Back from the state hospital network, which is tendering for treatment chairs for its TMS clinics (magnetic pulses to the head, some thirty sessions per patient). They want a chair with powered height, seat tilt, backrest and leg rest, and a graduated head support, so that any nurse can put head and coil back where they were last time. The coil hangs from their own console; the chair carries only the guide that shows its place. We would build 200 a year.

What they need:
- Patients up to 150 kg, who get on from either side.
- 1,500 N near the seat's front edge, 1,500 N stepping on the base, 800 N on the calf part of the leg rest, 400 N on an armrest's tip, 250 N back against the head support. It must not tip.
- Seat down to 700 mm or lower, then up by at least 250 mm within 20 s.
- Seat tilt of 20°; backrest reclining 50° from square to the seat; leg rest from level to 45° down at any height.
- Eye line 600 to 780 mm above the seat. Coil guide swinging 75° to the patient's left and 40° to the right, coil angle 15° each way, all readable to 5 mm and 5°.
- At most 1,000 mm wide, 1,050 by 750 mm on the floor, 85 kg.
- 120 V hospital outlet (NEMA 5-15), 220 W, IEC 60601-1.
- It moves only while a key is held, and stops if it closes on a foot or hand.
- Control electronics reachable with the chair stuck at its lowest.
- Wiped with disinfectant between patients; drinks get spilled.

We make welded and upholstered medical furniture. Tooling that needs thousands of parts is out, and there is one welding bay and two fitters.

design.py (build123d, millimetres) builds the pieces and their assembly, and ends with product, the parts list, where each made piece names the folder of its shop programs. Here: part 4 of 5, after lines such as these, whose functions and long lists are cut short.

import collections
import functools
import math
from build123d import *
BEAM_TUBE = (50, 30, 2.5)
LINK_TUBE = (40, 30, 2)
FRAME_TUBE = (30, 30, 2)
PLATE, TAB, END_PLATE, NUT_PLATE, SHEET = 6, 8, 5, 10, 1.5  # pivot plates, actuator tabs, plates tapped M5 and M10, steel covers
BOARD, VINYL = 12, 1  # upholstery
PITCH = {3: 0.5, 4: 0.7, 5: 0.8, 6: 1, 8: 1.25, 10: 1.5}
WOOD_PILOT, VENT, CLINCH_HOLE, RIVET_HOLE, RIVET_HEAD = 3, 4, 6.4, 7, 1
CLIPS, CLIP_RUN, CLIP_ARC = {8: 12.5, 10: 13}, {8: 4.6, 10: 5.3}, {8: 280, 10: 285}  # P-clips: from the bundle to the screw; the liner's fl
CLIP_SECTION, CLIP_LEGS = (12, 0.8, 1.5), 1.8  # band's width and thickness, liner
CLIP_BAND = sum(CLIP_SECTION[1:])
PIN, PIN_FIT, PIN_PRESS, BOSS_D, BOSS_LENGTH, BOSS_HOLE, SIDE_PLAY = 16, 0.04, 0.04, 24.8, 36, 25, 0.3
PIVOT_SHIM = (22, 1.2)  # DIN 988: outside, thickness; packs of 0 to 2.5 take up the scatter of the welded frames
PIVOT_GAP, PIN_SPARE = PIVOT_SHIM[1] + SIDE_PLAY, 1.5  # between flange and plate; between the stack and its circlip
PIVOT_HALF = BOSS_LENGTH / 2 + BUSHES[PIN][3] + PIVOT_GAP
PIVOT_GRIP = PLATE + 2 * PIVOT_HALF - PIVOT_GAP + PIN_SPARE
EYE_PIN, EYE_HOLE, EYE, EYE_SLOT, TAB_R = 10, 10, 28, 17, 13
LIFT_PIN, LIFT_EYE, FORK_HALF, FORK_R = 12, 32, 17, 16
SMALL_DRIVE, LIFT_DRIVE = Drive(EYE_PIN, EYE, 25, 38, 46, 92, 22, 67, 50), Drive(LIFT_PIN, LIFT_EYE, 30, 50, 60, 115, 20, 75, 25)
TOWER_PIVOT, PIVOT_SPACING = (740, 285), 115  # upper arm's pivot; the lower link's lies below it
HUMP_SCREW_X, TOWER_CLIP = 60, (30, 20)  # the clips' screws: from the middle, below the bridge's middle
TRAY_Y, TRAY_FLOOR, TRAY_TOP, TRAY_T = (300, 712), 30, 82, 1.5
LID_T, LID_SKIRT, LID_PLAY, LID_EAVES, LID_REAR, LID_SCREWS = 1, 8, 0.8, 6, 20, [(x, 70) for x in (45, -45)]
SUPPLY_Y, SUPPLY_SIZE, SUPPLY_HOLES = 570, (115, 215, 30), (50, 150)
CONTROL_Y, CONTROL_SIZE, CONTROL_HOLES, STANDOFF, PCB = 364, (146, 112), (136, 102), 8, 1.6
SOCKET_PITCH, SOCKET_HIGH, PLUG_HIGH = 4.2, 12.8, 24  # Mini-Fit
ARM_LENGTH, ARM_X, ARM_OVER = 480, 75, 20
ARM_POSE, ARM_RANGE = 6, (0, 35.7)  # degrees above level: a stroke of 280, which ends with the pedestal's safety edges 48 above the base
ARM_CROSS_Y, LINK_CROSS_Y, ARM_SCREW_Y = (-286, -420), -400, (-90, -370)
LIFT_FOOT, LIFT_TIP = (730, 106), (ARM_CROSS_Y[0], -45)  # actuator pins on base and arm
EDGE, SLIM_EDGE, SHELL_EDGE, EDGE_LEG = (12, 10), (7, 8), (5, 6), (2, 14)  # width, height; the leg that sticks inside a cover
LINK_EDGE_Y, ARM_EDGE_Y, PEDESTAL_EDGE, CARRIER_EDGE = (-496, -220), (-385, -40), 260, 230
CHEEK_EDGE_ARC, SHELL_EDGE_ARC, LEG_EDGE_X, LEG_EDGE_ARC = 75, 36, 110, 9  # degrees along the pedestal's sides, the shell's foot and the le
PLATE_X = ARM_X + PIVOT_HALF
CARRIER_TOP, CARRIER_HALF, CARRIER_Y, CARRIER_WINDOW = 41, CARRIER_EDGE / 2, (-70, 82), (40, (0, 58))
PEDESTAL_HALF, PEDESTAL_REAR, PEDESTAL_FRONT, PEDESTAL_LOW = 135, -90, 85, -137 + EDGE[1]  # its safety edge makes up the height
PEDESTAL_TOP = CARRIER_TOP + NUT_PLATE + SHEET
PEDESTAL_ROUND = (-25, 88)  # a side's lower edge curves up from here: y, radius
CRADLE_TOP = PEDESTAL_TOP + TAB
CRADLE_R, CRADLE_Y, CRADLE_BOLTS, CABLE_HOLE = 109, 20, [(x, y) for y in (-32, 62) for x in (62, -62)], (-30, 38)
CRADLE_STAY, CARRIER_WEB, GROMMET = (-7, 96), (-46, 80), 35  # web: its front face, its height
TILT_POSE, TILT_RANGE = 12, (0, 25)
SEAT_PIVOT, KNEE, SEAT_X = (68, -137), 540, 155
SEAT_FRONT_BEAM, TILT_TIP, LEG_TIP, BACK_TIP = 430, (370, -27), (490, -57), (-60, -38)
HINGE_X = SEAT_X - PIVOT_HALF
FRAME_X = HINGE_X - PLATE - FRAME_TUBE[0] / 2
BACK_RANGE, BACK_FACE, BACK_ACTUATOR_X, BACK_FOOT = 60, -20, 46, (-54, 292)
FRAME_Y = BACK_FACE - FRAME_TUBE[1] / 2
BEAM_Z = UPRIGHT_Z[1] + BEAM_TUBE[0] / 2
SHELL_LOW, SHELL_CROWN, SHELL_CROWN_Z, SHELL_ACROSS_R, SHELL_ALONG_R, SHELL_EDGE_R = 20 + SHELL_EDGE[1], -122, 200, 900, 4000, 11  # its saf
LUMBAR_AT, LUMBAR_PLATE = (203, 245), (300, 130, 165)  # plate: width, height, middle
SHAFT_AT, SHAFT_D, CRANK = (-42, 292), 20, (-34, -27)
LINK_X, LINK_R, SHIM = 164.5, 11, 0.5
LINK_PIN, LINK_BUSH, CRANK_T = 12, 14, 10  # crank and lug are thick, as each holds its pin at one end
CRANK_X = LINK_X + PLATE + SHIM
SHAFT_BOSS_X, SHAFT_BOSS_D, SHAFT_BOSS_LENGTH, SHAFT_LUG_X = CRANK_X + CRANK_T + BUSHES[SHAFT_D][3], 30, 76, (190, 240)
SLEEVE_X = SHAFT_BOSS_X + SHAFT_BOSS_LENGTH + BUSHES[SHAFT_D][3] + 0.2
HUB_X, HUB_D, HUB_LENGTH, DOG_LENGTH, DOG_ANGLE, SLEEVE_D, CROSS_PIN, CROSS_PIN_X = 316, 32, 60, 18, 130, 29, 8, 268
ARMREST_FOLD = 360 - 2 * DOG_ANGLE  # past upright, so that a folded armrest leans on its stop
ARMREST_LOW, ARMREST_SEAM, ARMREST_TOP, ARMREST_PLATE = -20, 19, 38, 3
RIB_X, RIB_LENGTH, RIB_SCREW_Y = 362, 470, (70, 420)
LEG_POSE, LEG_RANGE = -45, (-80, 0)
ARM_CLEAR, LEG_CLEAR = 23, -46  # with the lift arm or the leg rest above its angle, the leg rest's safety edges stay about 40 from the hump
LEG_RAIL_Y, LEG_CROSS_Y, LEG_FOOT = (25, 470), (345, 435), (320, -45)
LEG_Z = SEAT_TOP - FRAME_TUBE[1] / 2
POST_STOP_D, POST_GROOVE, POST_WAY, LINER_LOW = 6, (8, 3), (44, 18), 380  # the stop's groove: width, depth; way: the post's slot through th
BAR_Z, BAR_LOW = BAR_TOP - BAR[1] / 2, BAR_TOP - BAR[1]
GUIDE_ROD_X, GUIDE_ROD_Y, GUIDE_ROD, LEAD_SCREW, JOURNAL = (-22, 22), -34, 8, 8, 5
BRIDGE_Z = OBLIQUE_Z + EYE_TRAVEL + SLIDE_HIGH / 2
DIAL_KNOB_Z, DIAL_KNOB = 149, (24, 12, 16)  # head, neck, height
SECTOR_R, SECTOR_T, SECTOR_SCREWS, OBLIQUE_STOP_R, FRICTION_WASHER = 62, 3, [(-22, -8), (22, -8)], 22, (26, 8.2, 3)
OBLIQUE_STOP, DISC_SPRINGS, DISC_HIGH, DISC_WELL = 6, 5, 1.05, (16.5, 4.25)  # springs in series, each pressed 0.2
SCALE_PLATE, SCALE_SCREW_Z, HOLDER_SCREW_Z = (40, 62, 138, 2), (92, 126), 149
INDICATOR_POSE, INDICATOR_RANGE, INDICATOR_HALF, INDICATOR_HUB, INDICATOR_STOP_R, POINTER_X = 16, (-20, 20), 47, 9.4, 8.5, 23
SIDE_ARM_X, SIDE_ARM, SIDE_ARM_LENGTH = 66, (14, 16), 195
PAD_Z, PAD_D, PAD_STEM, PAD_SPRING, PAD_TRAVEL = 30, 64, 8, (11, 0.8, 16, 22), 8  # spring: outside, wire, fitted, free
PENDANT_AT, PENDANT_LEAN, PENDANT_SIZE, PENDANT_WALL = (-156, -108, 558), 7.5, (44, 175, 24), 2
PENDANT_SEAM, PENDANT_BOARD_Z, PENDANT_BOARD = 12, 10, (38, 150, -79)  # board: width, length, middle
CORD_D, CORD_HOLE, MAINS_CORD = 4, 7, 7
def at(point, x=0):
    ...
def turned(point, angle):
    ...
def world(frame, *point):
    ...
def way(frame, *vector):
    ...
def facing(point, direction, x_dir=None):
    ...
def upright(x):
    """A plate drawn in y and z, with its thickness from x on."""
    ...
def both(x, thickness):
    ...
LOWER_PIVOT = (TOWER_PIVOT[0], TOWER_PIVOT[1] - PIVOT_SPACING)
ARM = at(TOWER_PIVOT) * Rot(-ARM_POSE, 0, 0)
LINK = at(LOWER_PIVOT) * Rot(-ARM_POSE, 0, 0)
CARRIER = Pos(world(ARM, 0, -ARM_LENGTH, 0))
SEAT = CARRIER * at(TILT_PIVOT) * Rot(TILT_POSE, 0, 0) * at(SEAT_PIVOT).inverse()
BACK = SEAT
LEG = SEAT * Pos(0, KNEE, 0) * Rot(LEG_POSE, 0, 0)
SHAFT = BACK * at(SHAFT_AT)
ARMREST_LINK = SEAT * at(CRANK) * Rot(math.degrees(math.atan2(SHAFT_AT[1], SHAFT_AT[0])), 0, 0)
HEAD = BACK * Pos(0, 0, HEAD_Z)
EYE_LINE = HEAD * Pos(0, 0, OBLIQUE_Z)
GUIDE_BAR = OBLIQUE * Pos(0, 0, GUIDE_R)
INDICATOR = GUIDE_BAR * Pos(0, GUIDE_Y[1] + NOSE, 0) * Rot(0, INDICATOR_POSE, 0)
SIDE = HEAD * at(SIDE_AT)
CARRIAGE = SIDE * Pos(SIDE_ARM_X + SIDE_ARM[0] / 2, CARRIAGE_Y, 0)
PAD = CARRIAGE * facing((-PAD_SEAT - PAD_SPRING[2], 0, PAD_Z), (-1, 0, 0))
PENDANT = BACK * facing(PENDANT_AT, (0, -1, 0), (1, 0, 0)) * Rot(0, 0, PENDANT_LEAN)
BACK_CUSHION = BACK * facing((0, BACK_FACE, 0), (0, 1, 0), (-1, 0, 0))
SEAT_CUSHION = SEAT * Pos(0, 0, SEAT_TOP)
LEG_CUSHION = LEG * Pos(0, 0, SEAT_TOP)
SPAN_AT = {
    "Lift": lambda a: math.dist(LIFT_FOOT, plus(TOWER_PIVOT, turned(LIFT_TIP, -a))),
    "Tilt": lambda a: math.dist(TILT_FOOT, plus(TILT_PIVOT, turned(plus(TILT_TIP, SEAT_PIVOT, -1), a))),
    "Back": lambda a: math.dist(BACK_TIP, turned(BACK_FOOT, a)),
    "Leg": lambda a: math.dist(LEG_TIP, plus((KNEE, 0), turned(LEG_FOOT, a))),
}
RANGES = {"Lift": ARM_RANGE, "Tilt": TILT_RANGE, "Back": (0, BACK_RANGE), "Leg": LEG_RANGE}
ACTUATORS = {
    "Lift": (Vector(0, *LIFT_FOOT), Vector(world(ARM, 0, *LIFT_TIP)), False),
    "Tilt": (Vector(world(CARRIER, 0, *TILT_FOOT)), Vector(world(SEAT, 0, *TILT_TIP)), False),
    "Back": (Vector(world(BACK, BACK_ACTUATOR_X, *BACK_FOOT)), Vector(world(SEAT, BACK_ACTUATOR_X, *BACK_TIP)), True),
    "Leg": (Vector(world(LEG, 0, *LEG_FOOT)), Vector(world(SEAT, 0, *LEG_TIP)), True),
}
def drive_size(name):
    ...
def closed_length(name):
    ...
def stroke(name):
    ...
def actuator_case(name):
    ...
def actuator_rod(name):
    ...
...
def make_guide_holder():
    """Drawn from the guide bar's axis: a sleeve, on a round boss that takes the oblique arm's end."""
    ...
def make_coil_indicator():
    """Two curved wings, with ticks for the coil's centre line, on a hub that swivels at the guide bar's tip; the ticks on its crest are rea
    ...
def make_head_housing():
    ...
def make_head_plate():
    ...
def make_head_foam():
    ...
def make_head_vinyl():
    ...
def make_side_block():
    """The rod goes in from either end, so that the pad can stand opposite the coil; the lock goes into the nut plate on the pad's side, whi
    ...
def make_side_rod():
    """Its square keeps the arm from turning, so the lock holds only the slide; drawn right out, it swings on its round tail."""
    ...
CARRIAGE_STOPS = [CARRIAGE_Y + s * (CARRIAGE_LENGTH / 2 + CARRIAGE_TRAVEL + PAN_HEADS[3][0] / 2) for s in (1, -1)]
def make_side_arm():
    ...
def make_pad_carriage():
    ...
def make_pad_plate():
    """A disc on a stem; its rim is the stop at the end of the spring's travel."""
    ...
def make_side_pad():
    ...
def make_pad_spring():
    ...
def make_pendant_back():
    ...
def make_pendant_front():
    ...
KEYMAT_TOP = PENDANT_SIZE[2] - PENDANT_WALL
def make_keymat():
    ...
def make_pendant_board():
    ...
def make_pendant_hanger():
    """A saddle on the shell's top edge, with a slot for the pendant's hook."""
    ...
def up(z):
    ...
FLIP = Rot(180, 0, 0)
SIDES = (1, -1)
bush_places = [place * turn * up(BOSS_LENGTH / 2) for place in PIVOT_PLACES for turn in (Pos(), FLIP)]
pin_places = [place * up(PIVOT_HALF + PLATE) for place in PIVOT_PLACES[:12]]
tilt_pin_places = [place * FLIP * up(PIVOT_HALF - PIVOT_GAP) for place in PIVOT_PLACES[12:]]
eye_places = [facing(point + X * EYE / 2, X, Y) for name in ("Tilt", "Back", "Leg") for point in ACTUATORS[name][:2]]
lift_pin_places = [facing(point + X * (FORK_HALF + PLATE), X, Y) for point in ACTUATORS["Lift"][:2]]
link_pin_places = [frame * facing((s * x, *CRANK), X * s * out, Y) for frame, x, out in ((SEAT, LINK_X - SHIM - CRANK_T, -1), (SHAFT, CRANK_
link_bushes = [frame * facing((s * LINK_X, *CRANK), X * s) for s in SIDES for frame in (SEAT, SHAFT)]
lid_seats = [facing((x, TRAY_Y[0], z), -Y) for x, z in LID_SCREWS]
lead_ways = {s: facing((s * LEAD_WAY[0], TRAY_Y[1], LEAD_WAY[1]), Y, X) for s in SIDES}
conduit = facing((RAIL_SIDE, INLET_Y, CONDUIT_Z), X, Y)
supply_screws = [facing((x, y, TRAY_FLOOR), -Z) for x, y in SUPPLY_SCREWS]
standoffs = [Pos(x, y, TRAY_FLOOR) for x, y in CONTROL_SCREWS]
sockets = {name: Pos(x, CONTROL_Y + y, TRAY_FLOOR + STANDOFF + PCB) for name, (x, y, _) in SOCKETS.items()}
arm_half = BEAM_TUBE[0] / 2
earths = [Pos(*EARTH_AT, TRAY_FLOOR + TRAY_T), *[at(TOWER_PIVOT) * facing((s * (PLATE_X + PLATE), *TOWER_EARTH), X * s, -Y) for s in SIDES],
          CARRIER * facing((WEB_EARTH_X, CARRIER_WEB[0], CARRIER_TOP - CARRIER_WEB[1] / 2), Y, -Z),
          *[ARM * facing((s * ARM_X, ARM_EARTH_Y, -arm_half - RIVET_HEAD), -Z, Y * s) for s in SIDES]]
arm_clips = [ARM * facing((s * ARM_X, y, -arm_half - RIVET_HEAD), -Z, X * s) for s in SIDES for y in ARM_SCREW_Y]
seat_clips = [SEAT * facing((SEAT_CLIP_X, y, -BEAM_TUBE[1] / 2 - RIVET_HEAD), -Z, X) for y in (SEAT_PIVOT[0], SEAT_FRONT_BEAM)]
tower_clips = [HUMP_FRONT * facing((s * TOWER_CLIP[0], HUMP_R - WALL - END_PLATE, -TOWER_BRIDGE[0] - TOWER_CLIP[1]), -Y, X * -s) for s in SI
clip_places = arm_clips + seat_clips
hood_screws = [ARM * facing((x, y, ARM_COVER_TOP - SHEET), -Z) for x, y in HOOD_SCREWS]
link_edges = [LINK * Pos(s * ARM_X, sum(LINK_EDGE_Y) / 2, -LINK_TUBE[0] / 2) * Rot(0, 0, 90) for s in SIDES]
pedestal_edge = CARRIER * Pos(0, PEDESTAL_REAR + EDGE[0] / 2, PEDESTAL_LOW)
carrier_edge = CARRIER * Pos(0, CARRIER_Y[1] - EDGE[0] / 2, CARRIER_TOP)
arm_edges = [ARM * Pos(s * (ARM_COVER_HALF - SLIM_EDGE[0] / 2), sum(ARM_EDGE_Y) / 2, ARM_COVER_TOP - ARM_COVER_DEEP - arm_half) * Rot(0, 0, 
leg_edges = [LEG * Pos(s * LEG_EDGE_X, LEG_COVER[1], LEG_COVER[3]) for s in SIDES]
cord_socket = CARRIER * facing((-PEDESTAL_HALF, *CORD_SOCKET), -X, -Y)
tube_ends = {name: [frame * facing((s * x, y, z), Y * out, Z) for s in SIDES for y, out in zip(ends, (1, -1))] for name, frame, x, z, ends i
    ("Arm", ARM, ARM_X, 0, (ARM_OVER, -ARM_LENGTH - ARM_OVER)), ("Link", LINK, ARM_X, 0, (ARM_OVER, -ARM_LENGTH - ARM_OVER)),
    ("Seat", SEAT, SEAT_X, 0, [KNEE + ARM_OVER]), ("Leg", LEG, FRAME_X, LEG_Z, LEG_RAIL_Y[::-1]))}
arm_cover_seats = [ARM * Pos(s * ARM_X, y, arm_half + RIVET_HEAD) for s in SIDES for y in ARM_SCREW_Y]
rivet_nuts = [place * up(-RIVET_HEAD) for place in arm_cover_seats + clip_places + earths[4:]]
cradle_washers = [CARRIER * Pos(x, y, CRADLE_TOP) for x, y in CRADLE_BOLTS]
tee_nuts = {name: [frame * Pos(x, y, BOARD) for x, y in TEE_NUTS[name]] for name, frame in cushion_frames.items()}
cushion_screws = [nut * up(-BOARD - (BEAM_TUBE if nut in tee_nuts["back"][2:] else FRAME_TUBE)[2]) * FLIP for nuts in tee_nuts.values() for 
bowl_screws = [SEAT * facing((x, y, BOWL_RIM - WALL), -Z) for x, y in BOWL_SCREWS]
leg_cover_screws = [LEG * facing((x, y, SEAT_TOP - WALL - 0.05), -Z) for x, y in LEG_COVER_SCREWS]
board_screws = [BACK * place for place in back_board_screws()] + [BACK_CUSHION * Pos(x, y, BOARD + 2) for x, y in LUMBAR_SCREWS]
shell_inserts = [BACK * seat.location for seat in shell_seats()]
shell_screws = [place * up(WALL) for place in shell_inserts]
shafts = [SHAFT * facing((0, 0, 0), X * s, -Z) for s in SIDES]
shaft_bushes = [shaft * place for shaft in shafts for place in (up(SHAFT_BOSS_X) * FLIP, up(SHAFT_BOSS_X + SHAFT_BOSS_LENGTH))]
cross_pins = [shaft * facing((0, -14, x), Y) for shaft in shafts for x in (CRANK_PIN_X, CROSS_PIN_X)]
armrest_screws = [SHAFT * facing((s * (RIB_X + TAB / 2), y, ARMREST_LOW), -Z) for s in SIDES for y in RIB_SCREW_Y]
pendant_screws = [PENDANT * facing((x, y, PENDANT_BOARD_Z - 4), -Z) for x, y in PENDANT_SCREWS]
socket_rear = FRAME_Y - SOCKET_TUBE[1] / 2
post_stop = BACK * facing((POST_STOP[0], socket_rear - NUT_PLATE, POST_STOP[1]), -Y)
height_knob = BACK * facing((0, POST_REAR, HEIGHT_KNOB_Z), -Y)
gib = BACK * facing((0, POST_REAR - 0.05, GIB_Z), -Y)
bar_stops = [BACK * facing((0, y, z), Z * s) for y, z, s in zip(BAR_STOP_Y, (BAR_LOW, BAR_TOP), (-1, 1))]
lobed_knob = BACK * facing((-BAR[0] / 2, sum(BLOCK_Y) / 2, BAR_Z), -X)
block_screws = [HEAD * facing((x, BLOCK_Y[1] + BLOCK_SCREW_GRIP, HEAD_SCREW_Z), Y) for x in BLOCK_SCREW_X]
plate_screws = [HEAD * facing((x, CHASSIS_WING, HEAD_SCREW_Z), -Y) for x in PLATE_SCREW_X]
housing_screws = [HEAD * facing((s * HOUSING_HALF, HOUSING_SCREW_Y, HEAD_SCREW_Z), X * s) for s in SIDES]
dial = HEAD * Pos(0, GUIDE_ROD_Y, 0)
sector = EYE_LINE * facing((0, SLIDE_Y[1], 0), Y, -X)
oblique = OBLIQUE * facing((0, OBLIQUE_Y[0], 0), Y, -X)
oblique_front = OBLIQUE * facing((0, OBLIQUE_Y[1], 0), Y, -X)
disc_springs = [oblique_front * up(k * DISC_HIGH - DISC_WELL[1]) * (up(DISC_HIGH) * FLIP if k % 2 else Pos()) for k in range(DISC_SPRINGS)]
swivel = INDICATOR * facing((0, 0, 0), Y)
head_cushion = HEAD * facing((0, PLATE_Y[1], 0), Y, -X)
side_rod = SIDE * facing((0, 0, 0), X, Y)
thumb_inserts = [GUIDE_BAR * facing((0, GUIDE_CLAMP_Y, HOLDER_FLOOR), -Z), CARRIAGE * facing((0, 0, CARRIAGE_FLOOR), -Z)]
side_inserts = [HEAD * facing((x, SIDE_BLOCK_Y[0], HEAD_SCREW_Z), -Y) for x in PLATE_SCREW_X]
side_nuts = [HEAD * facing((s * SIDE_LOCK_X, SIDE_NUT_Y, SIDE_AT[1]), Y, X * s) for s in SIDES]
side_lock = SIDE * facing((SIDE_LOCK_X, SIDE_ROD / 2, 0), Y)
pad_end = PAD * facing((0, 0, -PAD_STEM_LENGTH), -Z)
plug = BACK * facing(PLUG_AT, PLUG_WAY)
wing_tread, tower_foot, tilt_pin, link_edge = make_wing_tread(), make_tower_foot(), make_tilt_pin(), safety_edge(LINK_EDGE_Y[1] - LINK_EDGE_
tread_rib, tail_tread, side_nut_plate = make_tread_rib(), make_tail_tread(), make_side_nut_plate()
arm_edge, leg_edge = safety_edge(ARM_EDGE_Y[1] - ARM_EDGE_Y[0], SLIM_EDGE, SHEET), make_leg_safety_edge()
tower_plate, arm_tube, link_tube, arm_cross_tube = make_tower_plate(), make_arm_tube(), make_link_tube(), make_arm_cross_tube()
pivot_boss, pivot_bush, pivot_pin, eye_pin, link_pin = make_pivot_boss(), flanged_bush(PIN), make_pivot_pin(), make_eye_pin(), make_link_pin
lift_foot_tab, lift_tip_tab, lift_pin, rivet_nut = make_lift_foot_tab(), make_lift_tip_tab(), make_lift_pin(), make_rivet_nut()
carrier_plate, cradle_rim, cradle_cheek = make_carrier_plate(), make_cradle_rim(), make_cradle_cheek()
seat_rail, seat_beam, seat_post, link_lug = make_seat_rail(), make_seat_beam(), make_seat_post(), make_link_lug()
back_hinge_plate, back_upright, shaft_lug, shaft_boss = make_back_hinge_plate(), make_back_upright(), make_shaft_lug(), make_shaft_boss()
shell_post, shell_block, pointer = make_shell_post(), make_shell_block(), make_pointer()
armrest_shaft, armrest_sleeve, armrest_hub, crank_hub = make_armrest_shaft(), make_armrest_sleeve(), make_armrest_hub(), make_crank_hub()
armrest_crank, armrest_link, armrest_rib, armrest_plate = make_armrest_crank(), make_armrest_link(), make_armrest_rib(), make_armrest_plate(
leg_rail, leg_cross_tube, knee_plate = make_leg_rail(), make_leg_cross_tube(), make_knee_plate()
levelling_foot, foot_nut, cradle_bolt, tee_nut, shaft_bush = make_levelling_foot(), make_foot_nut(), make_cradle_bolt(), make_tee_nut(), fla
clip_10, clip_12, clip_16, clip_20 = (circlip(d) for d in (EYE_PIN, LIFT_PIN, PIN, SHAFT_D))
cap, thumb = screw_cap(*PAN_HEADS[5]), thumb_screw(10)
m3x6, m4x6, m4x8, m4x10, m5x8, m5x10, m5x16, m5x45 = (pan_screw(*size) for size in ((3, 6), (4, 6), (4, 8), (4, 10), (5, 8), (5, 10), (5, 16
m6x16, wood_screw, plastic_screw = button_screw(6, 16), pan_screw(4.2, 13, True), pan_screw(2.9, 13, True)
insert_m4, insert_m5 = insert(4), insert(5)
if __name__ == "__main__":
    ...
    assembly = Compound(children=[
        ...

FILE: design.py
        *[place * up(LID_T) * m5x8 for place in lid_seats],  # Lid screw
        Pos(0, SUPPLY_Y, TRAY_FLOOR + TRAY_T) * make_power_supply(),  # Power supply-1
        *[place * m4x6 for place in supply_screws],  # Supply screw
        *[place * washer(3, 4.2, STANDOFF) for place in standoffs],  # Standoff
        Pos(0, CONTROL_Y, TRAY_FLOOR + STANDOFF) * make_control_board(),  # Control board-1
        *[place * up(STANDOFF + PCB) * m3x6 for place in standoffs],  # Board screw
        *[sockets[name] * make_board_socket(3) for name in ACTUATORS],  # Motor socket
        *[sockets[name] * make_lead_plug(3) for name in ACTUATORS],  # Motor plug
        sockets["Supply"] * make_board_socket(2),  # Supply socket-1
        sockets["Supply"] * make_lead_plug(2),  # Supply plug-1
        sockets["Pendant"] * make_board_socket(4),  # Pendant socket-1
        sockets["Pendant"] * make_lead_plug(4),  # Pendant plug-1
        sockets["Edge"] * make_board_socket(1),  # Edge socket-1
        sockets["Edge"] * make_lead_plug(1),  # Edge plug-1
        conduit * make_mains_conduit(),  # Mains conduit-1
        INLET * make_mains_inlet(),  # Mains inlet-1
        INLET * make_cord_connector(),  # Cord connector-1
        plug * make_mains_plug(),  # Mains plug-1
        *[place * make_earth_terminal() for place in earths],  # Earth terminal
        *[place * up(0.75) * washer(5.1, 9.2, 1.2) for place in earths],  # Earth washer
        *[place * up(0.75 + 1.2) * m5x8 for place in earths[:4]],  # Earth screw
        *[place * up(0.75 + 1.2) * m5x16 for place in earths[4:]],  # Arm earth screw
        *[place * rivet_nut for place in rivet_nuts],  # Rivet nut
        *[place * Pos(-CLIPS[10], 0, 0) * clip_band(10) for place in arm_clips],  # Arm clip
        *[place * Pos(-CLIPS[10], 0, 0) * clip_liner(10) for place in arm_clips],  # Arm clip liner
        *[place * Pos(-CLIPS[8], 0, 0) * clip_band(8) for place in seat_clips],  # Seat clip
        *[place * Pos(-CLIPS[8], 0, 0) * clip_liner(8) for place in seat_clips],  # Seat clip liner
        *[place * Pos(-CLIPS[10], 0, 0) * clip_band(10) for place in tower_clips],  # Tower clip
        *[place * Pos(-CLIPS[10], 0, 0) * clip_liner(10) for place in tower_clips],  # Tower clip liner
        *[place * up(CLIP_LEGS) * pan_screw(5, 6) for place in tower_clips],  # Tower clip screw
        *[place * up(CLIP_LEGS) * m5x16 for place in clip_places],  # Clip screw
        CARRIER * Pos(0, CABLE_HOLE[0], CRADLE_TOP) * make_cable_grommet(),  # Cable grommet-1

        *[place * up(-BOSS_LENGTH / 2) * pivot_boss for place in PIVOT_PLACES],  # Pivot boss
        *[place * pivot_bush for place in bush_places],  # Pivot bush
        *[place * up(PIVOT_HALF - PIVOT_GAP) * washer(PIN + 0.1, *PIVOT_SHIM) for place in PIVOT_PLACES],  # Pivot shim
        *[place * pivot_pin for place in pin_places],  # Pivot pin
        *[place * up(-PIVOT_GRIP - 0.15) * FLIP * clip_16 for place in pin_places],  # Pivot circlip
        *[place * tilt_pin for place in tilt_pin_places],  # Tilt pin
        *[place * up(-PIVOT_GRIP - 0.15) * FLIP * clip_16 for place in tilt_pin_places],  # Tilt circlip
        actuator_case("Lift") * make_actuator_case("Lift"),  # Lift actuator-1
        actuator_rod("Lift") * make_actuator_rod("Lift"),  # Lift rod-1
        actuator_case("Tilt") * make_actuator_case("Tilt"),  # Tilt actuator-1
        actuator_rod("Tilt") * make_actuator_rod("Tilt"),  # Tilt rod-1
        actuator_case("Back") * make_actuator_case("Back"),  # Back actuator-1
        actuator_rod("Back") * make_actuator_rod("Back"),  # Back rod-1
        actuator_case("Leg") * make_actuator_case("Leg"),  # Leg actuator-1
        actuator_rod("Leg") * make_actuator_rod("Leg"),  # Leg rod-1
        *[place * eye_pin for place in eye_places],  # Eye pin
        *[place * up(-EYE - 0.15) * FLIP * clip_10 for place in eye_places],  # Eye circlip
        *[place * lift_pin for place in lift_pin_places],  # Lift pin
        *[place * up(-PINS["lift"][1] - 0.15) * FLIP * clip_12 for place in lift_pin_places],  # Lift circlip

        *[ARM * Pos(s * ARM_X, 0, 0) * arm_tube for s in SIDES],  # Arm tube

        *[place * tube_plug(BEAM_TUBE) for place in tube_ends["Arm"]],  # Arm tube plug
        *[ARM * Pos(0, y, 0) * arm_cross_tube for y in ARM_CROSS_Y],  # Arm cross tube
        *[ARM * at(LIFT_TIP) * place * lift_tip_tab for place in both(FORK_HALF, PLATE)],  # Lift tip tab
        ARM * up(ARM_COVER_TOP) * Rot(0, 180, 0) * make_arm_cover(),  # Arm cover-1
        *[place * up(SHEET) * m5x16 for place in arm_cover_seats],  # Arm cover screw
        ARM * make_arm_hood(),  # Arm hood-1
        *[place * wood_screw for place in hood_screws],  # Hood screw
        *[place * arm_edge for place in arm_edges],  # Arm safety edge
        *[LINK * Pos(s * ARM_X, 0, 0) * link_tube for s in SIDES],  # Link tube
        *[place * tube_plug(LINK_TUBE) for place in tube_ends["Link"] + tube_ends["Seat"]],  # Link tube plug
        LINK * Pos(0, LINK_CROSS_Y, 0) * make_link_cross_tube(),  # Link cross tube-1
        *[place * link_edge for place in link_edges],  # Link safety edge

        *[CARRIER * place * carrier_plate for place in both(PLATE_X, PLATE)],  # Carrier plate
        CARRIER * up(CARRIER_TOP) * make_carrier_top(),  # Carrier top-1
        CARRIER * facing((0, CARRIER_WEB[0], CARRIER_TOP - CARRIER_WEB[1] / 2), -Y, X) * make_carrier_web(),  # Carrier web-1
        CARRIER * facing((0, PEDESTAL_REAR, 0), Y, -X) * make_pedestal_cover(),  # Pedestal cover-1
        pedestal_edge * safety_edge(PEDESTAL_EDGE, EDGE, SHEET),  # Pedestal safety edge-1
        CARRIER * cheek_edge(1),  # Right cheek safety edge-1
        CARRIER * cheek_edge(-1),  # Left cheek safety edge-1
        cord_socket * make_cord_socket(),  # Cord socket-1
        cord_socket * make_cord_socket_nut(),  # Cord socket nut-1
        cord_socket * make_cord_plug(),  # Cord plug-1
        carrier_edge * safety_edge(CARRIER_EDGE),  # Carrier safety edge-1
        CARRIER * up(PEDESTAL_TOP) * make_cradle_plate(),  # Cradle plate-1
        *[CARRIER * Pos(0, CRADLE_Y, CRADLE_TOP) * Rot(0, 0, 180 + s * 31) * cradle_rim for s in SIDES],  # Cradle rim
        *[CARRIER * place * cradle_cheek for place in both(PLATE_X, PLATE)],  # Cradle cheek
        CARRIER * facing((0, *CRADLE_STAY), -Y, X) * make_cradle_stay(),  # Cradle stay-1
        CARRIER * upright(-TAB / 2) * make_tilt_foot_tab(),  # Tilt foot tab-1
        *[place * washer(10.5, 20, 2) for place in cradle_washers],  # Cradle washer
        *[place * up(2) * washer(10.2, 18.1, 2.2) for place in cradle_washers],  # Cradle lock washer
        *[place * up(2 + 2.2) * cradle_bolt for place in cradle_washers],  # Cradle bolt
        cradle_washers[0] * up(2 + 2.2) * make_bolt_cap(),  # Bolt cap-1

        *[SEAT * Pos(s * SEAT_X, 0, 0) * seat_rail for s in SIDES],  # Seat rail
        *[SEAT * facing((s * SEAT_X, -ARM_OVER, 0), -Y, X) * make_seat_rail_cap() for s in SIDES],  # Seat rail cap
        *[SEAT * Pos(0, y, 0) * seat_beam for y in (SEAT_PIVOT[0], SEAT_FRONT_BEAM)],  # Seat beam
        *[SEAT * at(SEAT_PIVOT, s * ARM_X) * Rot(90, 0, 0) * seat_post for s in SIDES],  # Seat post
        SEAT * upright(BACK_ACTUATOR_X - TAB / 2) * make_back_tip_tab(),  # Back tip tab-1
        SEAT * upright(-TAB / 2) * make_seat_front_tab(),  # Seat front tab-1
        *[SEAT * place * link_lug for place in both(LINK_X - SHIM - CRANK_T, CRANK_T)],  # Link lug
        SEAT * make_seat_bowl(),  # Seat bowl-1
        *[place * wood_screw for place in bowl_screws],  # Bowl screw
        SEAT_CUSHION * make_seat_board(),  # Seat board-1
        SEAT_CUSHION * make_seat_foam(),  # Seat foam-1
        SEAT_CUSHION * make_seat_vinyl(),  # Seat vinyl-1
        *[place * tee_nut for places in tee_nuts.values() for place in places],  # Tee nut
        *[place * m6x16 for place in cushion_screws],  # Cushion screw, thread lock

        *[BACK * place * back_hinge_plate for place in both(HINGE_X - PLATE, PLATE)],  # Back hinge plate
        *[BACK * Pos(s * FRAME_X, FRAME_Y, 0) * back_upright for s in SIDES],  # Back upright
        BACK * Pos(0, FRAME_Y, BEAM_Z) * Rot(90, 0, 0) * make_back_beam(),  # Back beam-1
        BACK * upright(BACK_ACTUATOR_X - TAB / 2) * make_back_foot_tab(),  # Back foot tab-1
        *[BACK * place * shaft_lug for x in SHAFT_LUG_X for place in both(x, PLATE)],  # Shaft lug
        *[shaft * up(SHAFT_BOSS_X) * shaft_boss for shaft in shafts],  # Shaft boss
        *[place * shaft_bush for place in shaft_bushes],  # Shaft bush
        BACK * Pos(0, FRAME_Y, 0) * make_post_socket(),  # Post socket-1
        BACK * facing((0, socket_rear, 0), -Y, X) * make_clamp_nut_plate(),  # Clamp nut plate-1
        BACK * Pos(0, FRAME_Y, 0) * make_post_liner(),  # Post liner-1
        post_stop * cap_screw(POST_STOP_D, 20),  # Post stop screw-1
        gib * make_gib_screw(),  # Gib screw-1
        height_knob * make_height_knob(),  # Height knob-1
        BACK_CUSHION * make_back_board(),  # Back board-1
        BACK_CUSHION * make_back_foam(),  # Back foam-1
        BACK_CUSHION * make_back_vinyl(),  # Back vinyl-1
        BACK_CUSHION * Pos(0, LUMBAR_PLATE[2], BOARD) * make_lumbar_plate(),  # Lumbar plate-1
        BACK * LUMBAR * make_lumbar_adjuster(),  # Lumbar adjuster-1
        BACK * LUMBAR * make_lumbar_spindle(),  # Lumbar spindle-1
        BACK * LUMBAR * make_lumbar_knob(),  # Lumbar knob-1
        *[BACK * place * shell_post for place in shell_posts()],  # Shell post
        *[BACK * place * shell_block for place in shell_blocks()],  # Shell block
        *[place * wood_screw for place in board_screws],  # Back board screw
        *[place * insert_m5 for place in shell_inserts[:2]],  # Shell post insert
        *[place * insert_m4 for place in shell_inserts[2:]],  # Shell block insert
        BACK * make_back_shell(),  # Back shell-1
        BACK * make_shell_safety_edge(),  # Shell safety edge-1
        *[place * m5x10 for place in shell_screws[:2]],  # Shell screw
        *[place * cap for place in shell_screws[:2]],  # Shell screw cap
        *[place * m4x8 for place in shell_screws[2:]],  # Shell side screw

        *[shaft * armrest_shaft for shaft in shafts],  # Armrest shaft
        *[shaft * up(CRANK_HUB_X) * crank_hub for shaft in shafts],  # Crank hub
        *[SHAFT * place * armrest_crank for place in both(CRANK_X, CRANK_T)],  # Armrest crank
        *[shaft * up(SLEEVE_X) * armrest_sleeve for shaft in shafts],  # Armrest sleeve
        *[place * dowel(CROSS_PIN, 28) for place in cross_pins],  # Cross pin
        *[shaft * up(SHAFT_GROOVE + 0.05) * clip_20 for shaft in shafts],  # Shaft circlip
        *[ARMREST_LINK * place * armrest_link for place in both(LINK_X, PLATE)],  # Armrest link
        *[place * washer(LINK_PIN, LINK_BUSH, PLATE) for place in link_bushes],  # Link bush
        *[place * link_pin for place in link_pin_places],  # Link pin
        *[place * up(-PINS["link"][1] - 0.15) * FLIP * clip_12 for place in link_pin_places],  # Link circlip
        *[SHAFT * Rot(DOG_ANGLE, 0, 0) * facing((s * (HUB_X + HUB_LENGTH), 0, 0), X * -s, -Z) * armrest_hub for s in SIDES],  # Armrest hub
        *[SHAFT * place * armrest_rib for place in both(RIB_X, TAB)],  # Armrest rib
        *[SHAFT * place * armrest_plate for place in (up(RIB_TOP), up(ARMREST_SEAM) * Rot(0, 180, 0))],  # Armrest plate
        SHAFT * make_right_armrest_tray(),  # Right armrest tray-1
        SHAFT * make_left_armrest_tray(),  # Left armrest tray-1
        SHAFT * make_right_armrest_pad(),  # Right armrest pad-1
        SHAFT * make_left_armrest_pad(),  # Left armrest pad-1
        *[place * m4x10 for place in armrest_screws],  # Armrest screw

        *[LEG * Pos(s * FRAME_X, 0, LEG_Z) * leg_rail for s in SIDES],  # Leg rail
        *[place * tube_plug(FRAME_TUBE) for place in tube_ends["Leg"]],  # Leg tube plug
        *[LEG * Pos(0, y, LEG_Z) * leg_cross_tube for y in LEG_CROSS_Y],  # Leg cross tube
        *[LEG * place * knee_plate for place in both(HINGE_X - PLATE, PLATE)],  # Knee plate
        LEG * upright(-TAB / 2) * make_leg_foot_tab(),  # Leg foot tab-1
        LEG_CUSHION * make_leg_board(),  # Leg board-1
        LEG_CUSHION * make_leg_foam(),  # Leg foam-1
        LEG_CUSHION * make_leg_vinyl(),  # Leg vinyl-1
        LEG_CUSHION * make_foot_board(),  # Foot board-1
        LEG_CUSHION * make_foot_foam(),  # Foot foam-1
        LEG_CUSHION * make_foot_vinyl(),  # Foot vinyl-1
        LEG * make_leg_cover(),  # Leg cover-1
        *[place * leg_edge for place in leg_edges],  # Leg safety edge
        *[place * wood_screw for place in leg_cover_screws],  # Leg cover screw

        BACK * make_head_post(),  # Head post-1
        BACK * up(BAR_LOW) * make_head_bar(),  # Head bar-1
        *[place * cap_screw(4, 8) for place in bar_stops],  # Bar stop screw
        BACK * make_clamp_block(),  # Clamp block-1
        lobed_knob * make_lobed_knob(),  # Lobed knob-1
        HEAD * make_head_chassis(),  # Head chassis-1
        *[place * cap_screw(5, 45) for place in block_screws],  # Clamp block screw
        *[HEAD * Pos(x, GUIDE_ROD_Y, 0) * dowel(GUIDE_ROD, 120) for x in GUIDE_ROD_X],  # Guide rod
        dial * up(BRIDGE_Z) * make_rod_bridge(),  # Rod bridge-1
        dial * make_lead_screw(),  # Lead screw-1
        dial * up(DIAL_KNOB_Z) * make_dial_knob(),  # Dial knob-1
        dial * facing((0, JOURNAL / 2 - 0.02 + 4, DIAL_KNOB_Z + 5), Y) * make_dial_set_screw(),  # Dial set screw-1
        HEAD * make_head_housing(),  # Head housing-1
        *[place * m4x10 for place in housing_screws],  # Housing screw
        HEAD * make_head_plate(),  # Head plate-1
        *[place * m5x45 for place in plate_screws],  # Head plate screw
        head_cushion * make_head_foam(),  # Head foam-1
        head_cushion * make_head_vinyl(),  # Head vinyl-1
        EYE_LINE * make_eye_line_slide(),  # Eye line slide-1
        sector * insert(6),  # Slide insert-1
        sector * make_oblique_sector(),  # Oblique sector-1
        sector * make_oblique_dial(),  # Oblique dial-1
        *[sector * Pos(x, y, SECTOR_T) * button_screw(4, 12) for x, y in SECTOR_SCREWS],  # Sector screw
        sector * up(SECTOR_T) * make_friction_washer(),  # Friction washer-1
        *[place * make_disc_spring() for place in disc_springs],  # Disc spring
        disc_springs[-1] * up(DISC_HIGH) * shoulder_screw(8, 16),  # Oblique pivot screw-1
        oblique * make_oblique_arm(),  # Oblique arm-1
        oblique_front * Pos(0, OBLIQUE_STOP_R, -14) * dowel(OBLIQUE_STOP, 14),  # Oblique stop pin-1
        oblique_front * up(SCALE_PLATE[3]) * Rot(0, 180, 0) * make_arm_scale(),  # Arm scale-1
        *[oblique_front * Pos(0, y, SCALE_PLATE[3]) * m3x6 for y in SCALE_SCREW_Z],  # Scale screw
        GUIDE_BAR * make_guide_holder(),  # Guide holder-1
        GUIDE_BAR * HOLDER_PIN * dowel(3, 40),  # Holder pin-1
        oblique_front * Pos(0, HOLDER_SCREW_Z, 4) * m4x10,  # Holder screw-1
        *[place * insert_m4 for place in thumb_inserts],  # Thumb screw insert
        *[place * up(2) * thumb for place in thumb_inserts],  # Thumb screw
        GUIDE_BAR * make_guide_bar(),  # Guide bar-1
        GUIDE_BAR * make_guide_cap(),  # Guide cap-1
        GUIDE_BAR * make_guide_nose(),  # Guide nose-1
        swivel * insert_m4,  # Nose insert-1
        swivel * up(9.5) * washer(5.3, 10, 0.5),  # Wave washer-1
        swivel * up(10) * shoulder_screw(5, 10),  # Indicator screw-1
        INDICATOR * make_coil_indicator(),  # Coil indicator-1
        *[INDICATOR * Pos(s * POINTER_X, INDICATOR_HUB / 2, 0) * pointer for s in SIDES],  # Pointer

        HEAD * make_side_block(),  # Side block-1
        *[place * insert_m5 for place in side_inserts],  # Side block insert
        *[place * side_nut_plate for place in side_nuts],  # Side nut plate
        side_lock * make_side_lock_knob(),  # Side lock knob-1
        side_rod * make_side_rod(),  # Side rod-1
        SIDE * Pos(SIDE_ARM_X + SIDE_ARM[0] / 2, 0, 0) * make_side_arm(),  # Side arm-1
        *[SIDE * Pos(SIDE_ARM_X + SIDE_ARM[0] / 2, y, SIDE_ARM[1] / 2) * m3x6 for y in CARRIAGE_STOPS],  # Carriage stop screw
        CARRIAGE * make_pad_carriage(),  # Pad carriage-1
        PAD * up(-PAD_SPRING[2]) * make_pad_spring(),  # Pad spring-1
        PAD * make_pad_plate(),  # Pad plate-1
        PAD * up(3) * make_side_pad(),  # Side pad-1
        pad_end * washer(4.3, 12, 1),  # Pad washer-1
        pad_end * up(1) * wood_screw,  # Pad screw-1

        PENDANT * make_pendant_hanger(),  # Pendant hanger-1
        PENDANT * make_pendant_back(),  # Pendant back-1
        PENDANT * make_pendant_front(),  # Pendant front-1
        PENDANT * Pos(0, PENDANT_BOARD[2], PENDANT_BOARD_Z) * make_pendant_board(),  # Pendant board-1
        PENDANT * up(KEYMAT_TOP) * make_keymat(),  # Keymat-1
        *[place * plastic_screw for place in pendant_screws],  # Pendant screw
        PENDANT * facing((0, PENDANT_WALL - PENDANT_SIZE[1], PENDANT_SEAM), -Y) * make_cord_sleeve(),  # Cord sleeve-1
    ])

    # ------------------------------------------------------------ product

    def of(name, *numbers):
        return [f"{name}-{n}" for n in numbers or [1]]

    def every(name, count):
        return of(name, *range(1, count + 1))

    def first(*names):
        return [f"{name}-1" for name in names]

    def pairs(*names):
        return [copy for name in names for copy in of(name, 1, 2)]

    def joined(how, ones, others):
        """Copy by copy; a single copy is joined to all of the others."""
        count = max(len(ones), len(others))
        return [[ones[k * len(ones) // count], others[k * len(others) // count], how] for k in range(count)]

    def made(material, finish, *names, **more):
        return {name: {"folder": name.lower().replace(" ", "_"), "material": material, "finish": finish, **more} for name in names}

    def bought(what, *names, **more):
        return {name: {"bought": what, **more} for name in names}

    def thread(male, d, start, end, pitch=None):
        return {"male": male, "d": d, "pitch": pitch or PITCH[d], "from": list(start), "to": list(end)}

    def stud_thread(d, start, end, male=True, pitch=None):
        return [thread(male, d, (0, 0, start), (0, 0, end), pitch)]

    def hinge(name, on, moves, frame, axis=X, limits=None, **more):
        return {"name": name, "type": "hinge", "on": on, "moves": moves, "at": world(frame, 0, 0, 0), "axis": way(frame, *axis),
                **({"range": list(limits)} if limits else {}), **more}

    def slide(name, on, moves, frame, axis, limits, **more):
        return {**hinge(name, on, moves, frame, axis, limits, **more), "type": "slide"}

    def clamp_screw(name, on, place, d, turns):
        return {**hinge(name, on, name, place, Z, (0, 360 * turns)), "type": "screw", "pitch": PITCH[d], "comes_out": True}

    def put(copies, frame=Pos(), direction=Z, travel=40):
        return {"put": [copies] if isinstance(copies, str) else copies, "from": way(frame, *direction), "travel": travel}

    def put_along(copies, frame, *moves):
        return {"put": [copies] if isinstance(copies, str) else copies, "path": [way(frame, *move) for move in moves]}

    def each(copies, places, travel=20, direction=Z):
        return [put(copy, place, direction, travel) for copy, place in zip(copies, places)]

    def group(name, start, *steps):
        return {"group": name, "steps": [{"put": [start]}, *steps]}

    def sideways(copies, frame, travel=40, way_in=1):
        """A right and a left copy, each from its own side."""
        return [put(copy, frame, X * s * way_in, travel) for copy, s in zip(copies, SIDES)]

    def bosses(*numbers):
        return each(of("Pivot boss", *numbers), [PIVOT_PLACES[n - 1] for n in numbers], BOSS_LENGTH + 2)

    def bushes_of(*numbers):
        return [k for n in numbers for k in (2 * n - 1, 2 * n)]

    def bushes(*numbers):
        """Each boss's shim is stuck to its flange with grease."""
        return each(of("Pivot bush", *bushes_of(*numbers)), [bush_places[k - 1] for k in bushes_of(*numbers)], 13) + each(
            of("Pivot shim", *numbers), [PIVOT_PLACES[n - 1] for n in numbers], 3)

    def pinned(kind, places, travel, *numbers, then=()):
        """Pins, each with its circlip from the other side; then: the moves in the pin's frame that lead on to the outside."""
        return [step for n in numbers for step in (put_along(f"{kind} pin-{n}", places[n - 1], (0, 0, travel), *then), put(f"{kind} circlip-{n}", places[n - 1], -Z, 5))]

    def pivot_pins(*numbers):
        return pinned("Pivot", pin_places, 52, *numbers)

    def eye_pins(*numbers, then=()):
        return pinned("Eye", eye_places, 33, *numbers, then=then)

    def rivets(*numbers):
        return each(of("Rivet nut", *numbers), [rivet_nuts[n - 1] for n in numbers], 14)

    def clips(name, *numbers):
        """The numbers are those of their screws."""
        return [step for k, n in enumerate(numbers, 1) for step in each([[f"{name}-{k}", f"{name} liner-{k}"], f"Clip screw-{n}"], 2 * [clip_places[n - 1]], 18)]

    def earth_parts(*numbers):
        return of("Earth terminal", *numbers) + of("Earth washer", *numbers) + [f"Earth screw-{n}" if n <= 4 else f"Arm earth screw-{n - 4}" for n in numbers]

    def earthed(*numbers):
        return [step for n in numbers for step in each(earth_parts(n), 3 * [earths[n - 1]], 18)]

    def pivot_parts(*numbers):
        return of("Pivot boss", *numbers) + of("Pivot shim", *numbers) + of("Pivot bush", *bushes_of(*numbers))

    def pin_parts(kind, *numbers):
        return of(f"{kind} pin", *numbers) + of(f"{kind} circlip", *numbers)

    def cushion_parts(name):
        return first(f"{name} board", f"{name} foam", f"{name} vinyl")

    def cushion_group(name, frame, nuts, *inside):
        board, foam, vinyl = cushion_parts(name)
        return group(f"{name.lower()} cushion", board, put(of("Tee nut", *nuts), frame, Z, 15), *inside, put(foam, frame, Z, 20), put(vinyl, frame, Z, 110))

    def cable(d, finish, *stretches):
        """Stretches are a body, its frame and points; the cable runs through each point toward the next."""
        points = [(body, Vector(world(frame, *p))) for body, frame, *places in stretches for p in places]
        ways = [((points[min(k + 1, len(points) - 1)][1] - p).normalized() + (p - points[max(k - 1, 0)][1]).normalized() if 0 < k < len(points) - 1
                 else points[min(k + 1, len(points) - 1)][1] - points[max(k - 1, 0)][1]).normalized() for k, (_, p) in enumerate(points)]
        return {"d": d, "finish": finish, "through": [[body, list(p), list(w)] for (body, p), w in zip(points, ways)]}

    POWDER, COVER, SHELL, VINYL_BLUE, HEAD_BLUE, ARM_GREY = "#e2dfd6 paint", "#e4e0d3 plastic", "#deded9 plastic", "#7088a4 plastic", "#21437a paint", "#c8cacc plastic"
    WHITE, BLACK, CUSHION_SCREW = "#e8e6df paint", "black plastic", "Cushion screw, thread lock"
    RATINGS = {"Lift": (10000, 5, 7.5, 2950, 950), "Tilt": (8000, 3.5, 4, 1350, 480), "Back": (8000, 3.5, 4, 1350, 480), "Leg": (8000, 3.5, 4, 1350, 480)}
    LIMITS = {"Lift": [a - ARM_POSE for a in ARM_RANGE], "Tilt": [a - TILT_POSE for a in TILT_RANGE], "Back": [0, BACK_RANGE], "Leg": [a - LEG_POSE for a in LEG_RANGE]}
    FOOT_ON, TIP_ON = {"Lift": "base", "Tilt": "carrier", "Back": "backrest", "Leg": "leg rest"}, {"Lift": "lift arm", "Tilt": "seat", "Back": "seat", "Leg": "seat"}

    RAILS = first("Right base rail", "Left base rail")
    pedestal_edges = first("Pedestal safety edge", "Right cheek safety edge", "Left cheek safety edge")
    headers, lead_plugs = (every(f"Motor {part}", 4) + first(f"Supply {part}", f"Pendant {part}", f"Edge {part}") for part in ("socket", "plug"))

    def actuator_unit(name):
        push, speed, amps, case, rod = RATINGS[name]
        unit = f"electric linear actuator 24 V, {push} N, {speed} mm/s, stroke {stroke(name)}, {amps} A, self-locking, with end switches, safety nut and potentiometer"
        if zone := {"Lift": ARM_CLEAR, "Leg": LEG_CLEAR}.get(name):
            unit += f", zone switch at {round(SPAN_AT[name](zone) - closed_length(name))} mm" + ", push only" * (name == "Lift")
        return {**bought(unit, f"{name} actuator", material="aluminium and steel", finish="dark grey paint", grams=case),
                **bought(unit, f"{name} rod", material="stainless steel", finish="chrome", grams=rod)}

    def actuator_joints(name):
        foot, tip, _ = ACTUATORS[name]
        body, length = name.lower(), (tip - foot).length
        return [hinge(f"{body} actuator swing", FOOT_ON[name], f"{body} actuator", Pos(foot), X, (-60, 60)),  # its loop swings it far less
                slide(f"{body} stroke", f"{body} actuator", f"{body} rod", actuator_rod(name), Z, [closed_length(name) + out - length for out in (0, stroke(name))],
                      holds_by=first(f"{name} actuator", f"{name} rod"))]

    def drive(name, joint):
        """The lever changes with the angle: the torque is the least in the range and the speed the mean"""
        (push, speed, *_), (start, end), span = RATINGS[name], RANGES[name], SPAN_AT[name]
        lever = min(abs(span(a + 0.5) - span(a - 0.5)) for a in (start, end)) / math.radians(1)
        torque, seconds = 10 * math.floor(push * lever / 10000), abs(span(end) - span(start)) / speed
        return {"joint": joint, "by": first(f"{name} actuator", f"{name} rod"), "rated": torque, "peak": torque, "speed": round((end - start) / seconds, 1), "brake": True}

    def armrest_parts(n, side):
        return of("Armrest hub", n) + of("Armrest rib", n) + of("Armrest plate", n) + first(f"{side} armrest tray", f"{side} armrest pad") + of("Armrest screw", 2 * n - 1, 2 * n)

    def armrest_joints(n, side):
        frame = SHAFT * Pos(SIDES[n - 1] * HUB_X, 0, 0)
        return [hinge(f"{side} armrest level", "backrest", f"{side} armrest shaft", frame, X, (-BACK_RANGE, 0)),
                hinge(f"{side} armrest link", "seat", f"{side} armrest link", SEAT * at(CRANK, SIDES[n - 1] * LINK_X), X, (0, BACK_RANGE)),
                # The hand holds it only on the way; at either stop it rests by its own weight
                hinge(f"{side} armrest fold", f"{side} armrest shaft", f"{side} armrest", frame, X, (0, ARMREST_FOLD), holds_by="hand")]

    def armrest_steps(n, side):
        out, screws = X * SIDES[n - 1], (2 * n - 1, 2 * n)
        return [group(f"{side.lower()} crank", f"Crank hub-{n}", put(f"Armrest crank-{n}", SHAFT, out, CRANK_T + 2)), put(f"@{side.lower()} crank", SHAFT, -Y, 60),
                put(f"Armrest shaft-{n}", SHAFT, out, 130), put(f"Cross pin-{2 * n - 1}", SHAFT, -Y, 32),
                put(f"Armrest sleeve-{n}", SHAFT, out, 125), put(f"Cross pin-{2 * n}", SHAFT, -Y, 32),
                group(f"{side.lower()} link", f"Armrest link-{n}", put(of("Link bush", *screws), SHAFT, out, 8)), put(f"@{side.lower()} link", SHAFT, -Y, 80),
                *pinned("Link", link_pin_places, 21.5, n, then=[(-36, 0, 0), (-4, -32 * SIDES[n - 1], 0), (-80, 0, 0)]), *pinned("Link", link_pin_places, 21.5, n + 2),
                group(f"{side.lower()} armrest core", f"Armrest rib-{n}", put(f"Armrest hub-{n}", SHAFT, -Y), put(f"Armrest plate-{n}", SHAFT)),
                put(f"@{side.lower()} armrest core", SHAFT, out, 70), put(f"Shaft circlip-{n}", SHAFT, out, 6),
                put(f"{side} armrest tray-1", SHAFT, -Z, 50), put(of("Armrest screw", *screws), SHAFT, -Z, 15), put(f"{side} armrest pad-1", SHAFT)]

    def coil(body, frame, start, end, turns):
        """Four points a turn round the line from start to end."""
        axis = frame * facing(start, Vector(end) - Vector(start), X)
        length = math.dist(start, end)
        return (body, axis, *[(*turned((COIL_R, 0), 90 * k), length * k / (4 * turns)) for k in range(4 * turns)])

    def out_of_tray(name, side, spot, *under_lid):
        """From a plug on the board through a grommet in the tray's front wall."""
        return (("base", sockets[name], (0, 0, PLUG_HIGH), (0, 3, PLUG_HIGH + 8)), ("base", Pos(), *under_lid), ("base", lead_ways[side], (*spot, -8), (*spot, 8)))

    def backward(*stretches):
        return [(body, frame, *points[::-1]) for body, frame, *points in stretches[::-1]]

    def under_arm(side, rise, shift, drop=0):
        """Across the lift arm's axis, and through two clips under the arm."""
        x, z = side * (ARM_X - CLIPS[10] + shift), -arm_half - RIVET_HEAD - CLIP_BAND - 5 - drop
        return (("base", at(TOWER_PIVOT), (rise, 38, -50), (rise, 22, -12), (rise, 0, 0)),
                ("lift arm", ARM, (rise + 3 * side, -40, -22 - 2 * drop), *[(x, clip + d, z) for clip in ARM_SCREW_Y for d in (20, 9, -9, -20)], (x - 12 * side, -435, z - drop)))

    def trunk(name, side, shift, *under_lid):
        """Out of the tray, through a clip on the tower and along the lift arm."""
        rise = side * (TOWER_CLIP[0] + CLIPS[10] + shift)
        return (*out_of_tray(name, side, (side * 1.6 * shift, -4), *under_lid), ("base", Pos(), (rise + 4 * side, 770, 80), (rise, 797, 122)),
                ("base", tower_clips[SIDES.index(side)], *[(-CLIPS[10] - shift, side * d, 5 + CLIP_BAND) for d in (10, -10)]), *under_arm(side, rise, shift))

    def through_cradle(start, x, y, *above):
        return ("carrier", CARRIER, start, (x, CABLE_HOLE[0] + y, 14), (x, CABLE_HOLE[0] + y, CRADLE_TOP + 6), *above)

    def motor_cap(name):
        top = SMALL_DRIVE.gear_high + SMALL_DRIVE.motor_length
        return (f"{name.lower()} actuator", actuator_case(name), (-SMALL_DRIVE.motor, 0, top + 20), (-SMALL_DRIVE.motor, 0, top))

    def gearbox(name, *points):
        size = drive_size(name)
        return (f"{name.lower()} actuator", actuator_case(name), *points, (-size.motor, 0, size.gear_low - 18), (-size.motor, 0, size.gear_low))

    def under_seat(shift):
        return [("seat", place, *[(shift - CLIPS[8], y, 4 + CLIP_BAND) for y in (10, -10)]) for place in seat_clips]

    def lug(body, n, way_in=1):
        """Into an earth terminal's barrel, or out of it."""
        return (body, earths[n - 1], *[(28, 0, 3.5), (17, 0, 2.2)][::way_in])

    def terminal(k):
        x, y, z = 9.5 * k - 38, SUPPLY_Y - SUPPLY_SIZE[1] / 2 + 9.5, TRAY_FLOOR + TRAY_T + 17
        return (x, y, z + 5), (x, y, z)

    def from_inlet(k, *spot):
        """From a tab of the inlet through the conduit."""
        return (("base", INLET, (*INLET_TABS[k], -32), (0.8 * INLET_TABS[k][0], INLET_TABS[k][1] - 2, -39)), ("base", conduit, *[(*spot, z) for z in (3, -4, -43, -50)]))

    def edge_end(body, place, x, way_in=1):
        """Into the end of a safety edge, or out of it."""
        return (body, place, *[(x + math.copysign(10, x), 0, -EDGE[1] / 2), (x, 0, -EDGE[1] / 2)][::way_in])

    def edge_back(body, place, way_in=1):
        """Into the back of a safety edge that sits on a rim, or out of it."""
        return (body, place, *[(0, 2.5, 12), (0, 2, 0)][::way_in])

    def cheek_place(side, angle, back=0):
        y, r = PEDESTAL_ROUND
        return CARRIER * Pos(side * (PEDESTAL_HALF - EDGE[0] / 2), y - back, PEDESTAL_LOW + r) * Rot(angle, 0, 0) * up(-r) * Rot(0, 0, 90 * side)

    def round_corner(side):
        """From a cheek's safety edge to the one behind it."""
        return (edge_back("carrier", cheek_place(side, 0, 35), -1), ("carrier", CARRIER, (side * 120, -72, PEDESTAL_LOW + 24)),
                edge_back("carrier", pedestal_edge * Pos(side * (PEDESTAL_EDGE / 2 - 20), 0, 0)))

    def arm_edge_end(side, end, way_in=1):
        return edge_back("lift arm", arm_edges[SIDES.index(side)] * Pos(side * (ARM_EDGE_Y[end] - sum(ARM_EDGE_Y) / 2 + (10, -10)[end]), 0, 0), way_in)

    def shell_lead(angle):
        """From the backrest's hinge over the bowl's reach and down the shell's wall."""
        x, place = SHELL_ACROSS_R * math.radians(angle), BACK * shell_edge_place(angle) * up(EDGE_LEG[1])
        return ("backrest", BACK, (x, -32, 45), (x, -44, 96), (x, -80, 112), (x, -108, 84)), edge_back("backrest", place)

    def leg_edge_end(side, x=0, way_in=1):
        return ("leg rest", leg_edges[SIDES.index(side)], *[(x, -10, -SLIM_EDGE[1] / 2), (x, 0, -SLIM_EDGE[1] / 2)][::way_in])

    LEAD, COIL_R, link_edge_half = "#55585c rubber", 7.5, (LINK_EDGE_Y[1] - LINK_EDGE_Y[0]) / 2
    cables = [
        cable(MAINS_CORD, "black rubber", ("mains plug", plug, (0, 0, 45), (0, 0, -8)), ("backrest", BACK, (-90, -112, 580), (-72, -72, 606)),
              ("head post", BACK, (-34, -47, 600), (30, -47, 600)),
              ("backrest", BACK, (64, -47, 622), (104, -80, 620), (133, -135, 537), (161, -138, 460), (178, -138, 391), (172, -140, 319), (148, -140, 272), (110, -140, 252),
               (57, -140, 264), (5, -140, 312), (-42, -146, 404), (-80, -152, 484), (-106, -150, 549), (-104, -120, 594), (-88, -66, 606), (-62, -40, 598)),
              ("head post", BACK, (-30, -37, 600), (30, -37, 598)),
              ("backrest", BACK, (62, -50, 598), (82, -100, 582), (100, -126, 508), (114, -126, 420), (129, -126, 338), (124, -130, 230), (111, -132, 105)),
              ("base", Pos(), (126, 100, 559), (142, 100, 468), (148, 100, 375), (173, 100, 258), (182, 104, 137), (192, 118, 48), (190, 175, 8), (190, 300, 4), (215, 465, 4),
               (262, 518, 14), (276, 522, 52)),
              ("base", INLET, (-13, 0, 70), (-13, 0, 42))),
        cable(CORD_D, "#cdb56a rubber", ("backrest", PENDANT, (0, -150, PENDANT_SEAM + 1.8), (0, -PENDANT_SIZE[1] + 6, PENDANT_SEAM), (0, -PENDANT_SIZE[1] - 34, PENDANT_SEAM)), ("backrest", BACK, (-128, -127, 320)),
              coil("backrest", BACK, (-127, -131, 296), (-131, -131, 30), 17), coil("carrier", Pos(), (-132, 70, 556), (-132, 52, 335), 22),
              ("carrier", Pos(), (-134, 66, 318), (-148, 110, 312)), ("carrier", cord_socket, (42, 0, 21), (26, 0, 21))),
        cable(5, LEAD, *trunk("Pendant", 1, 2.5, (55, 350, 77), (61, 410, 77), (59, 500, 77), (58, 660, 75)),
              ("carrier", CARRIER, (36, 2, -40), (14, -42, -52), (-22, -66, -46), (-78, -72, -24)), ("carrier", cord_socket, (0, 0, -28), (0, 0, -14))),
        cable(6, LEAD, *out_of_tray("Lift", 1, (0, 4), (52, 435, 77), (51, 500, 76), (51, 660, 68)), ("base", Pos(), (42, 745, 63), (32, 776, 100)), gearbox("Lift", (-46, 22, -30))),
        cable(5, LEAD, *trunk("Tilt", 1, -2.5, (22, 435, 77), (40, 500, 76), (42, 660, 74)),
              through_cradle((24, 2, -32), 6, 6, (12, -26, 102), (22, 10, 124), (20, 65, 108)), gearbox("Tilt")),
        cable(5, LEAD, *trunk("Back", -1, -2.5, (-22, 435, 77), (-42, 500, 76), (-44, 660, 74)), through_cradle((-22, 2, -34), -6, -6, (-8, -30, 100), (-10, 2, 128)),
              ("seat", SEAT, (-10, 8, -60), (-8, -14, -22)), ("backrest", BACK, (-2, -36, 45)), motor_cap("Back")),
        cable(5, LEAD, *trunk("Leg", -1, 2.5, (-53, 435, 77), (-54, 500, 76), (-55, 660, 74)), through_cradle((-32, 4, -31), -6, 6, (-16, -24, 102), (-26, 6, 126)),
              ("seat", SEAT, (-40, 22, -62), (-48, 36, -27)), *under_seat(-1.5),
              ("seat", SEAT, (-48, 490, -24), (-46, KNEE, 0)), ("leg rest", LEG, (-46, 45, -8), (-46, 85, -44)), motor_cap("Leg")),
        cable(3, LEAD, *out_of_tray("Edge", 1, (7, 1), (67, 375, 77), (68, 500, 78), (66, 660, 73)), ("base", Pos(), (62, 752, 72), (54, 772, 118)),
              ("base", at(LOWER_PIVOT), (45, 14, -10), (44, 0, 0)), ("lower link", LINK, (48, -45, -16), (66, -130, -25)), edge_end("lower link", link_edges[0], link_edge_half)),
        cable(3, LEAD, edge_end("lower link", link_edges[0], -link_edge_half, -1), ("carrier", CARRIER, (92, -52, -122), (116, -52, -90), (124, -20, -20), (126, 56, 30)),
              edge_end("carrier", carrier_edge, CARRIER_EDGE / 2)),
        cable(3, LEAD, edge_end("carrier", carrier_edge, -CARRIER_EDGE / 2, -1), ("carrier", CARRIER, (-128, 58, 18), (-126, 30, -40)), edge_back("carrier", cheek_place(-1, CHEEK_EDGE_ARC - 5))),
        *[cable(3, LEAD, *round_corner(side)) for side in SIDES],
        cable(3, LEAD, edge_back("carrier", cheek_place(1, CHEEK_EDGE_ARC - 5), -1), ("carrier", CARRIER, (122, 8, -44), (114, -8, -16), (109, 6, 2)),
              ("lift arm", ARM, (107, -425, -12), (106, -385, -50)), arm_edge_end(1, 0)),
        cable(3, LEAD, arm_edge_end(1, 1, -1), ("lift arm", ARM, *[(s * x, -60, z) for s in SIDES for x, z in ((100, -56), (52, -44), (24, -6))[::s]]), arm_edge_end(-1, 1)),
        cable(3, LEAD, arm_edge_end(-1, 0, -1), ("lift arm", ARM, (-106, -385, -50), (-107, -425, -12)),
              ("carrier", CARRIER, (-109, 0, 0), (-112, -36, -40), (-112, -54, -90), (-92, -52, -122)), edge_end("lower link", link_edges[1], -link_edge_half)),
        cable(3, LEAD, edge_end("lower link", link_edges[1], link_edge_half, -1), ("lower link", LINK, (-66, -130, -25), (-44, -45, -14)), ("base", at(LOWER_PIVOT), (-38, 0, 0), (-34, 30, 26)),
              *under_arm(-1, -34, 0, 3.5), through_cradle((-10, -2, -40), 6, -6, (3, -34, 102), (4, 0, 130)), ("seat", SEAT, (8, 8, -60), (12, -8, -20)), *shell_lead(1)),
        cable(3, LEAD, *backward(*shell_lead(-2)), ("seat", SEAT, (-34, -10, -6), (-42, 30, -19)), *under_seat(2.5), ("seat", SEAT, (-42, 490, -22), (-39, KNEE, 2)),
              ("leg rest", LEG, (-44, 45, 4), (-84, 70, -30), (-108, 78, -88)), leg_edge_end(-1, -1.6)),
        cable(3, LEAD, leg_edge_end(-1, 1.6, -1), ("leg rest", LEG, (-96, 90, -96), (-70, 110, -94), (70, 110, -94), (98, 90, -96)), leg_edge_end(1)),
        cable(2.4, "brown plastic", *from_inlet(0, 2, -1.2), ("base", Pos(), (65, 530, 66), (61, 505, 64), (56, 482, 65), (44, 473, 62), *terminal(8))),
        cable(2.4, "blue plastic", *from_inlet(1, 0, 2.3), ("base", Pos(), (67, 526, 71), (66, 500, 69), (58, 468, 68), (36, 465, 64), *terminal(7))),
        cable(2.4, "green plastic", *from_inlet(2, -2, -1.2), ("base", Pos(), (69, 525, 60), (68, 495, 48), (60, 450, 42), (24, 440, 38)), lug("base", 1)),
        cable(2.4, "green plastic", lug("base", 1, -1), ("base", Pos(), (10, 444, 46), (17, 458, 62), *terminal(6))),
        cable(2.4, "green plastic", lug("base", 1, -1), ("base", Pos(), (6, 448, 42), (-14, 455, 50), (-56, 454, 52), (-68, 490, 54), (-68, 600, 56), (-64, 685, 60)),
              ("base", lead_ways[-1], (-4, 4, -8), (-4, 4, 8)), ("base", Pos(), (-64, 736, 76), (-72, 726, 96), (-78, 670, 108), (-90, 652, 112), (-105, 668, 118)), lug("base", 3)),
        cable(2.4, "green plastic", lug("base", 2, -1), ("base", at(TOWER_PIVOT), (106, -40, -140), (107, -8, -70), (107.5, 10, -14), (107.5, 0, 0)),
              ("lift arm", ARM, (107, -24, -4), (104, -62, -30), (90, -108, -42)), lug("lift arm", 5)),
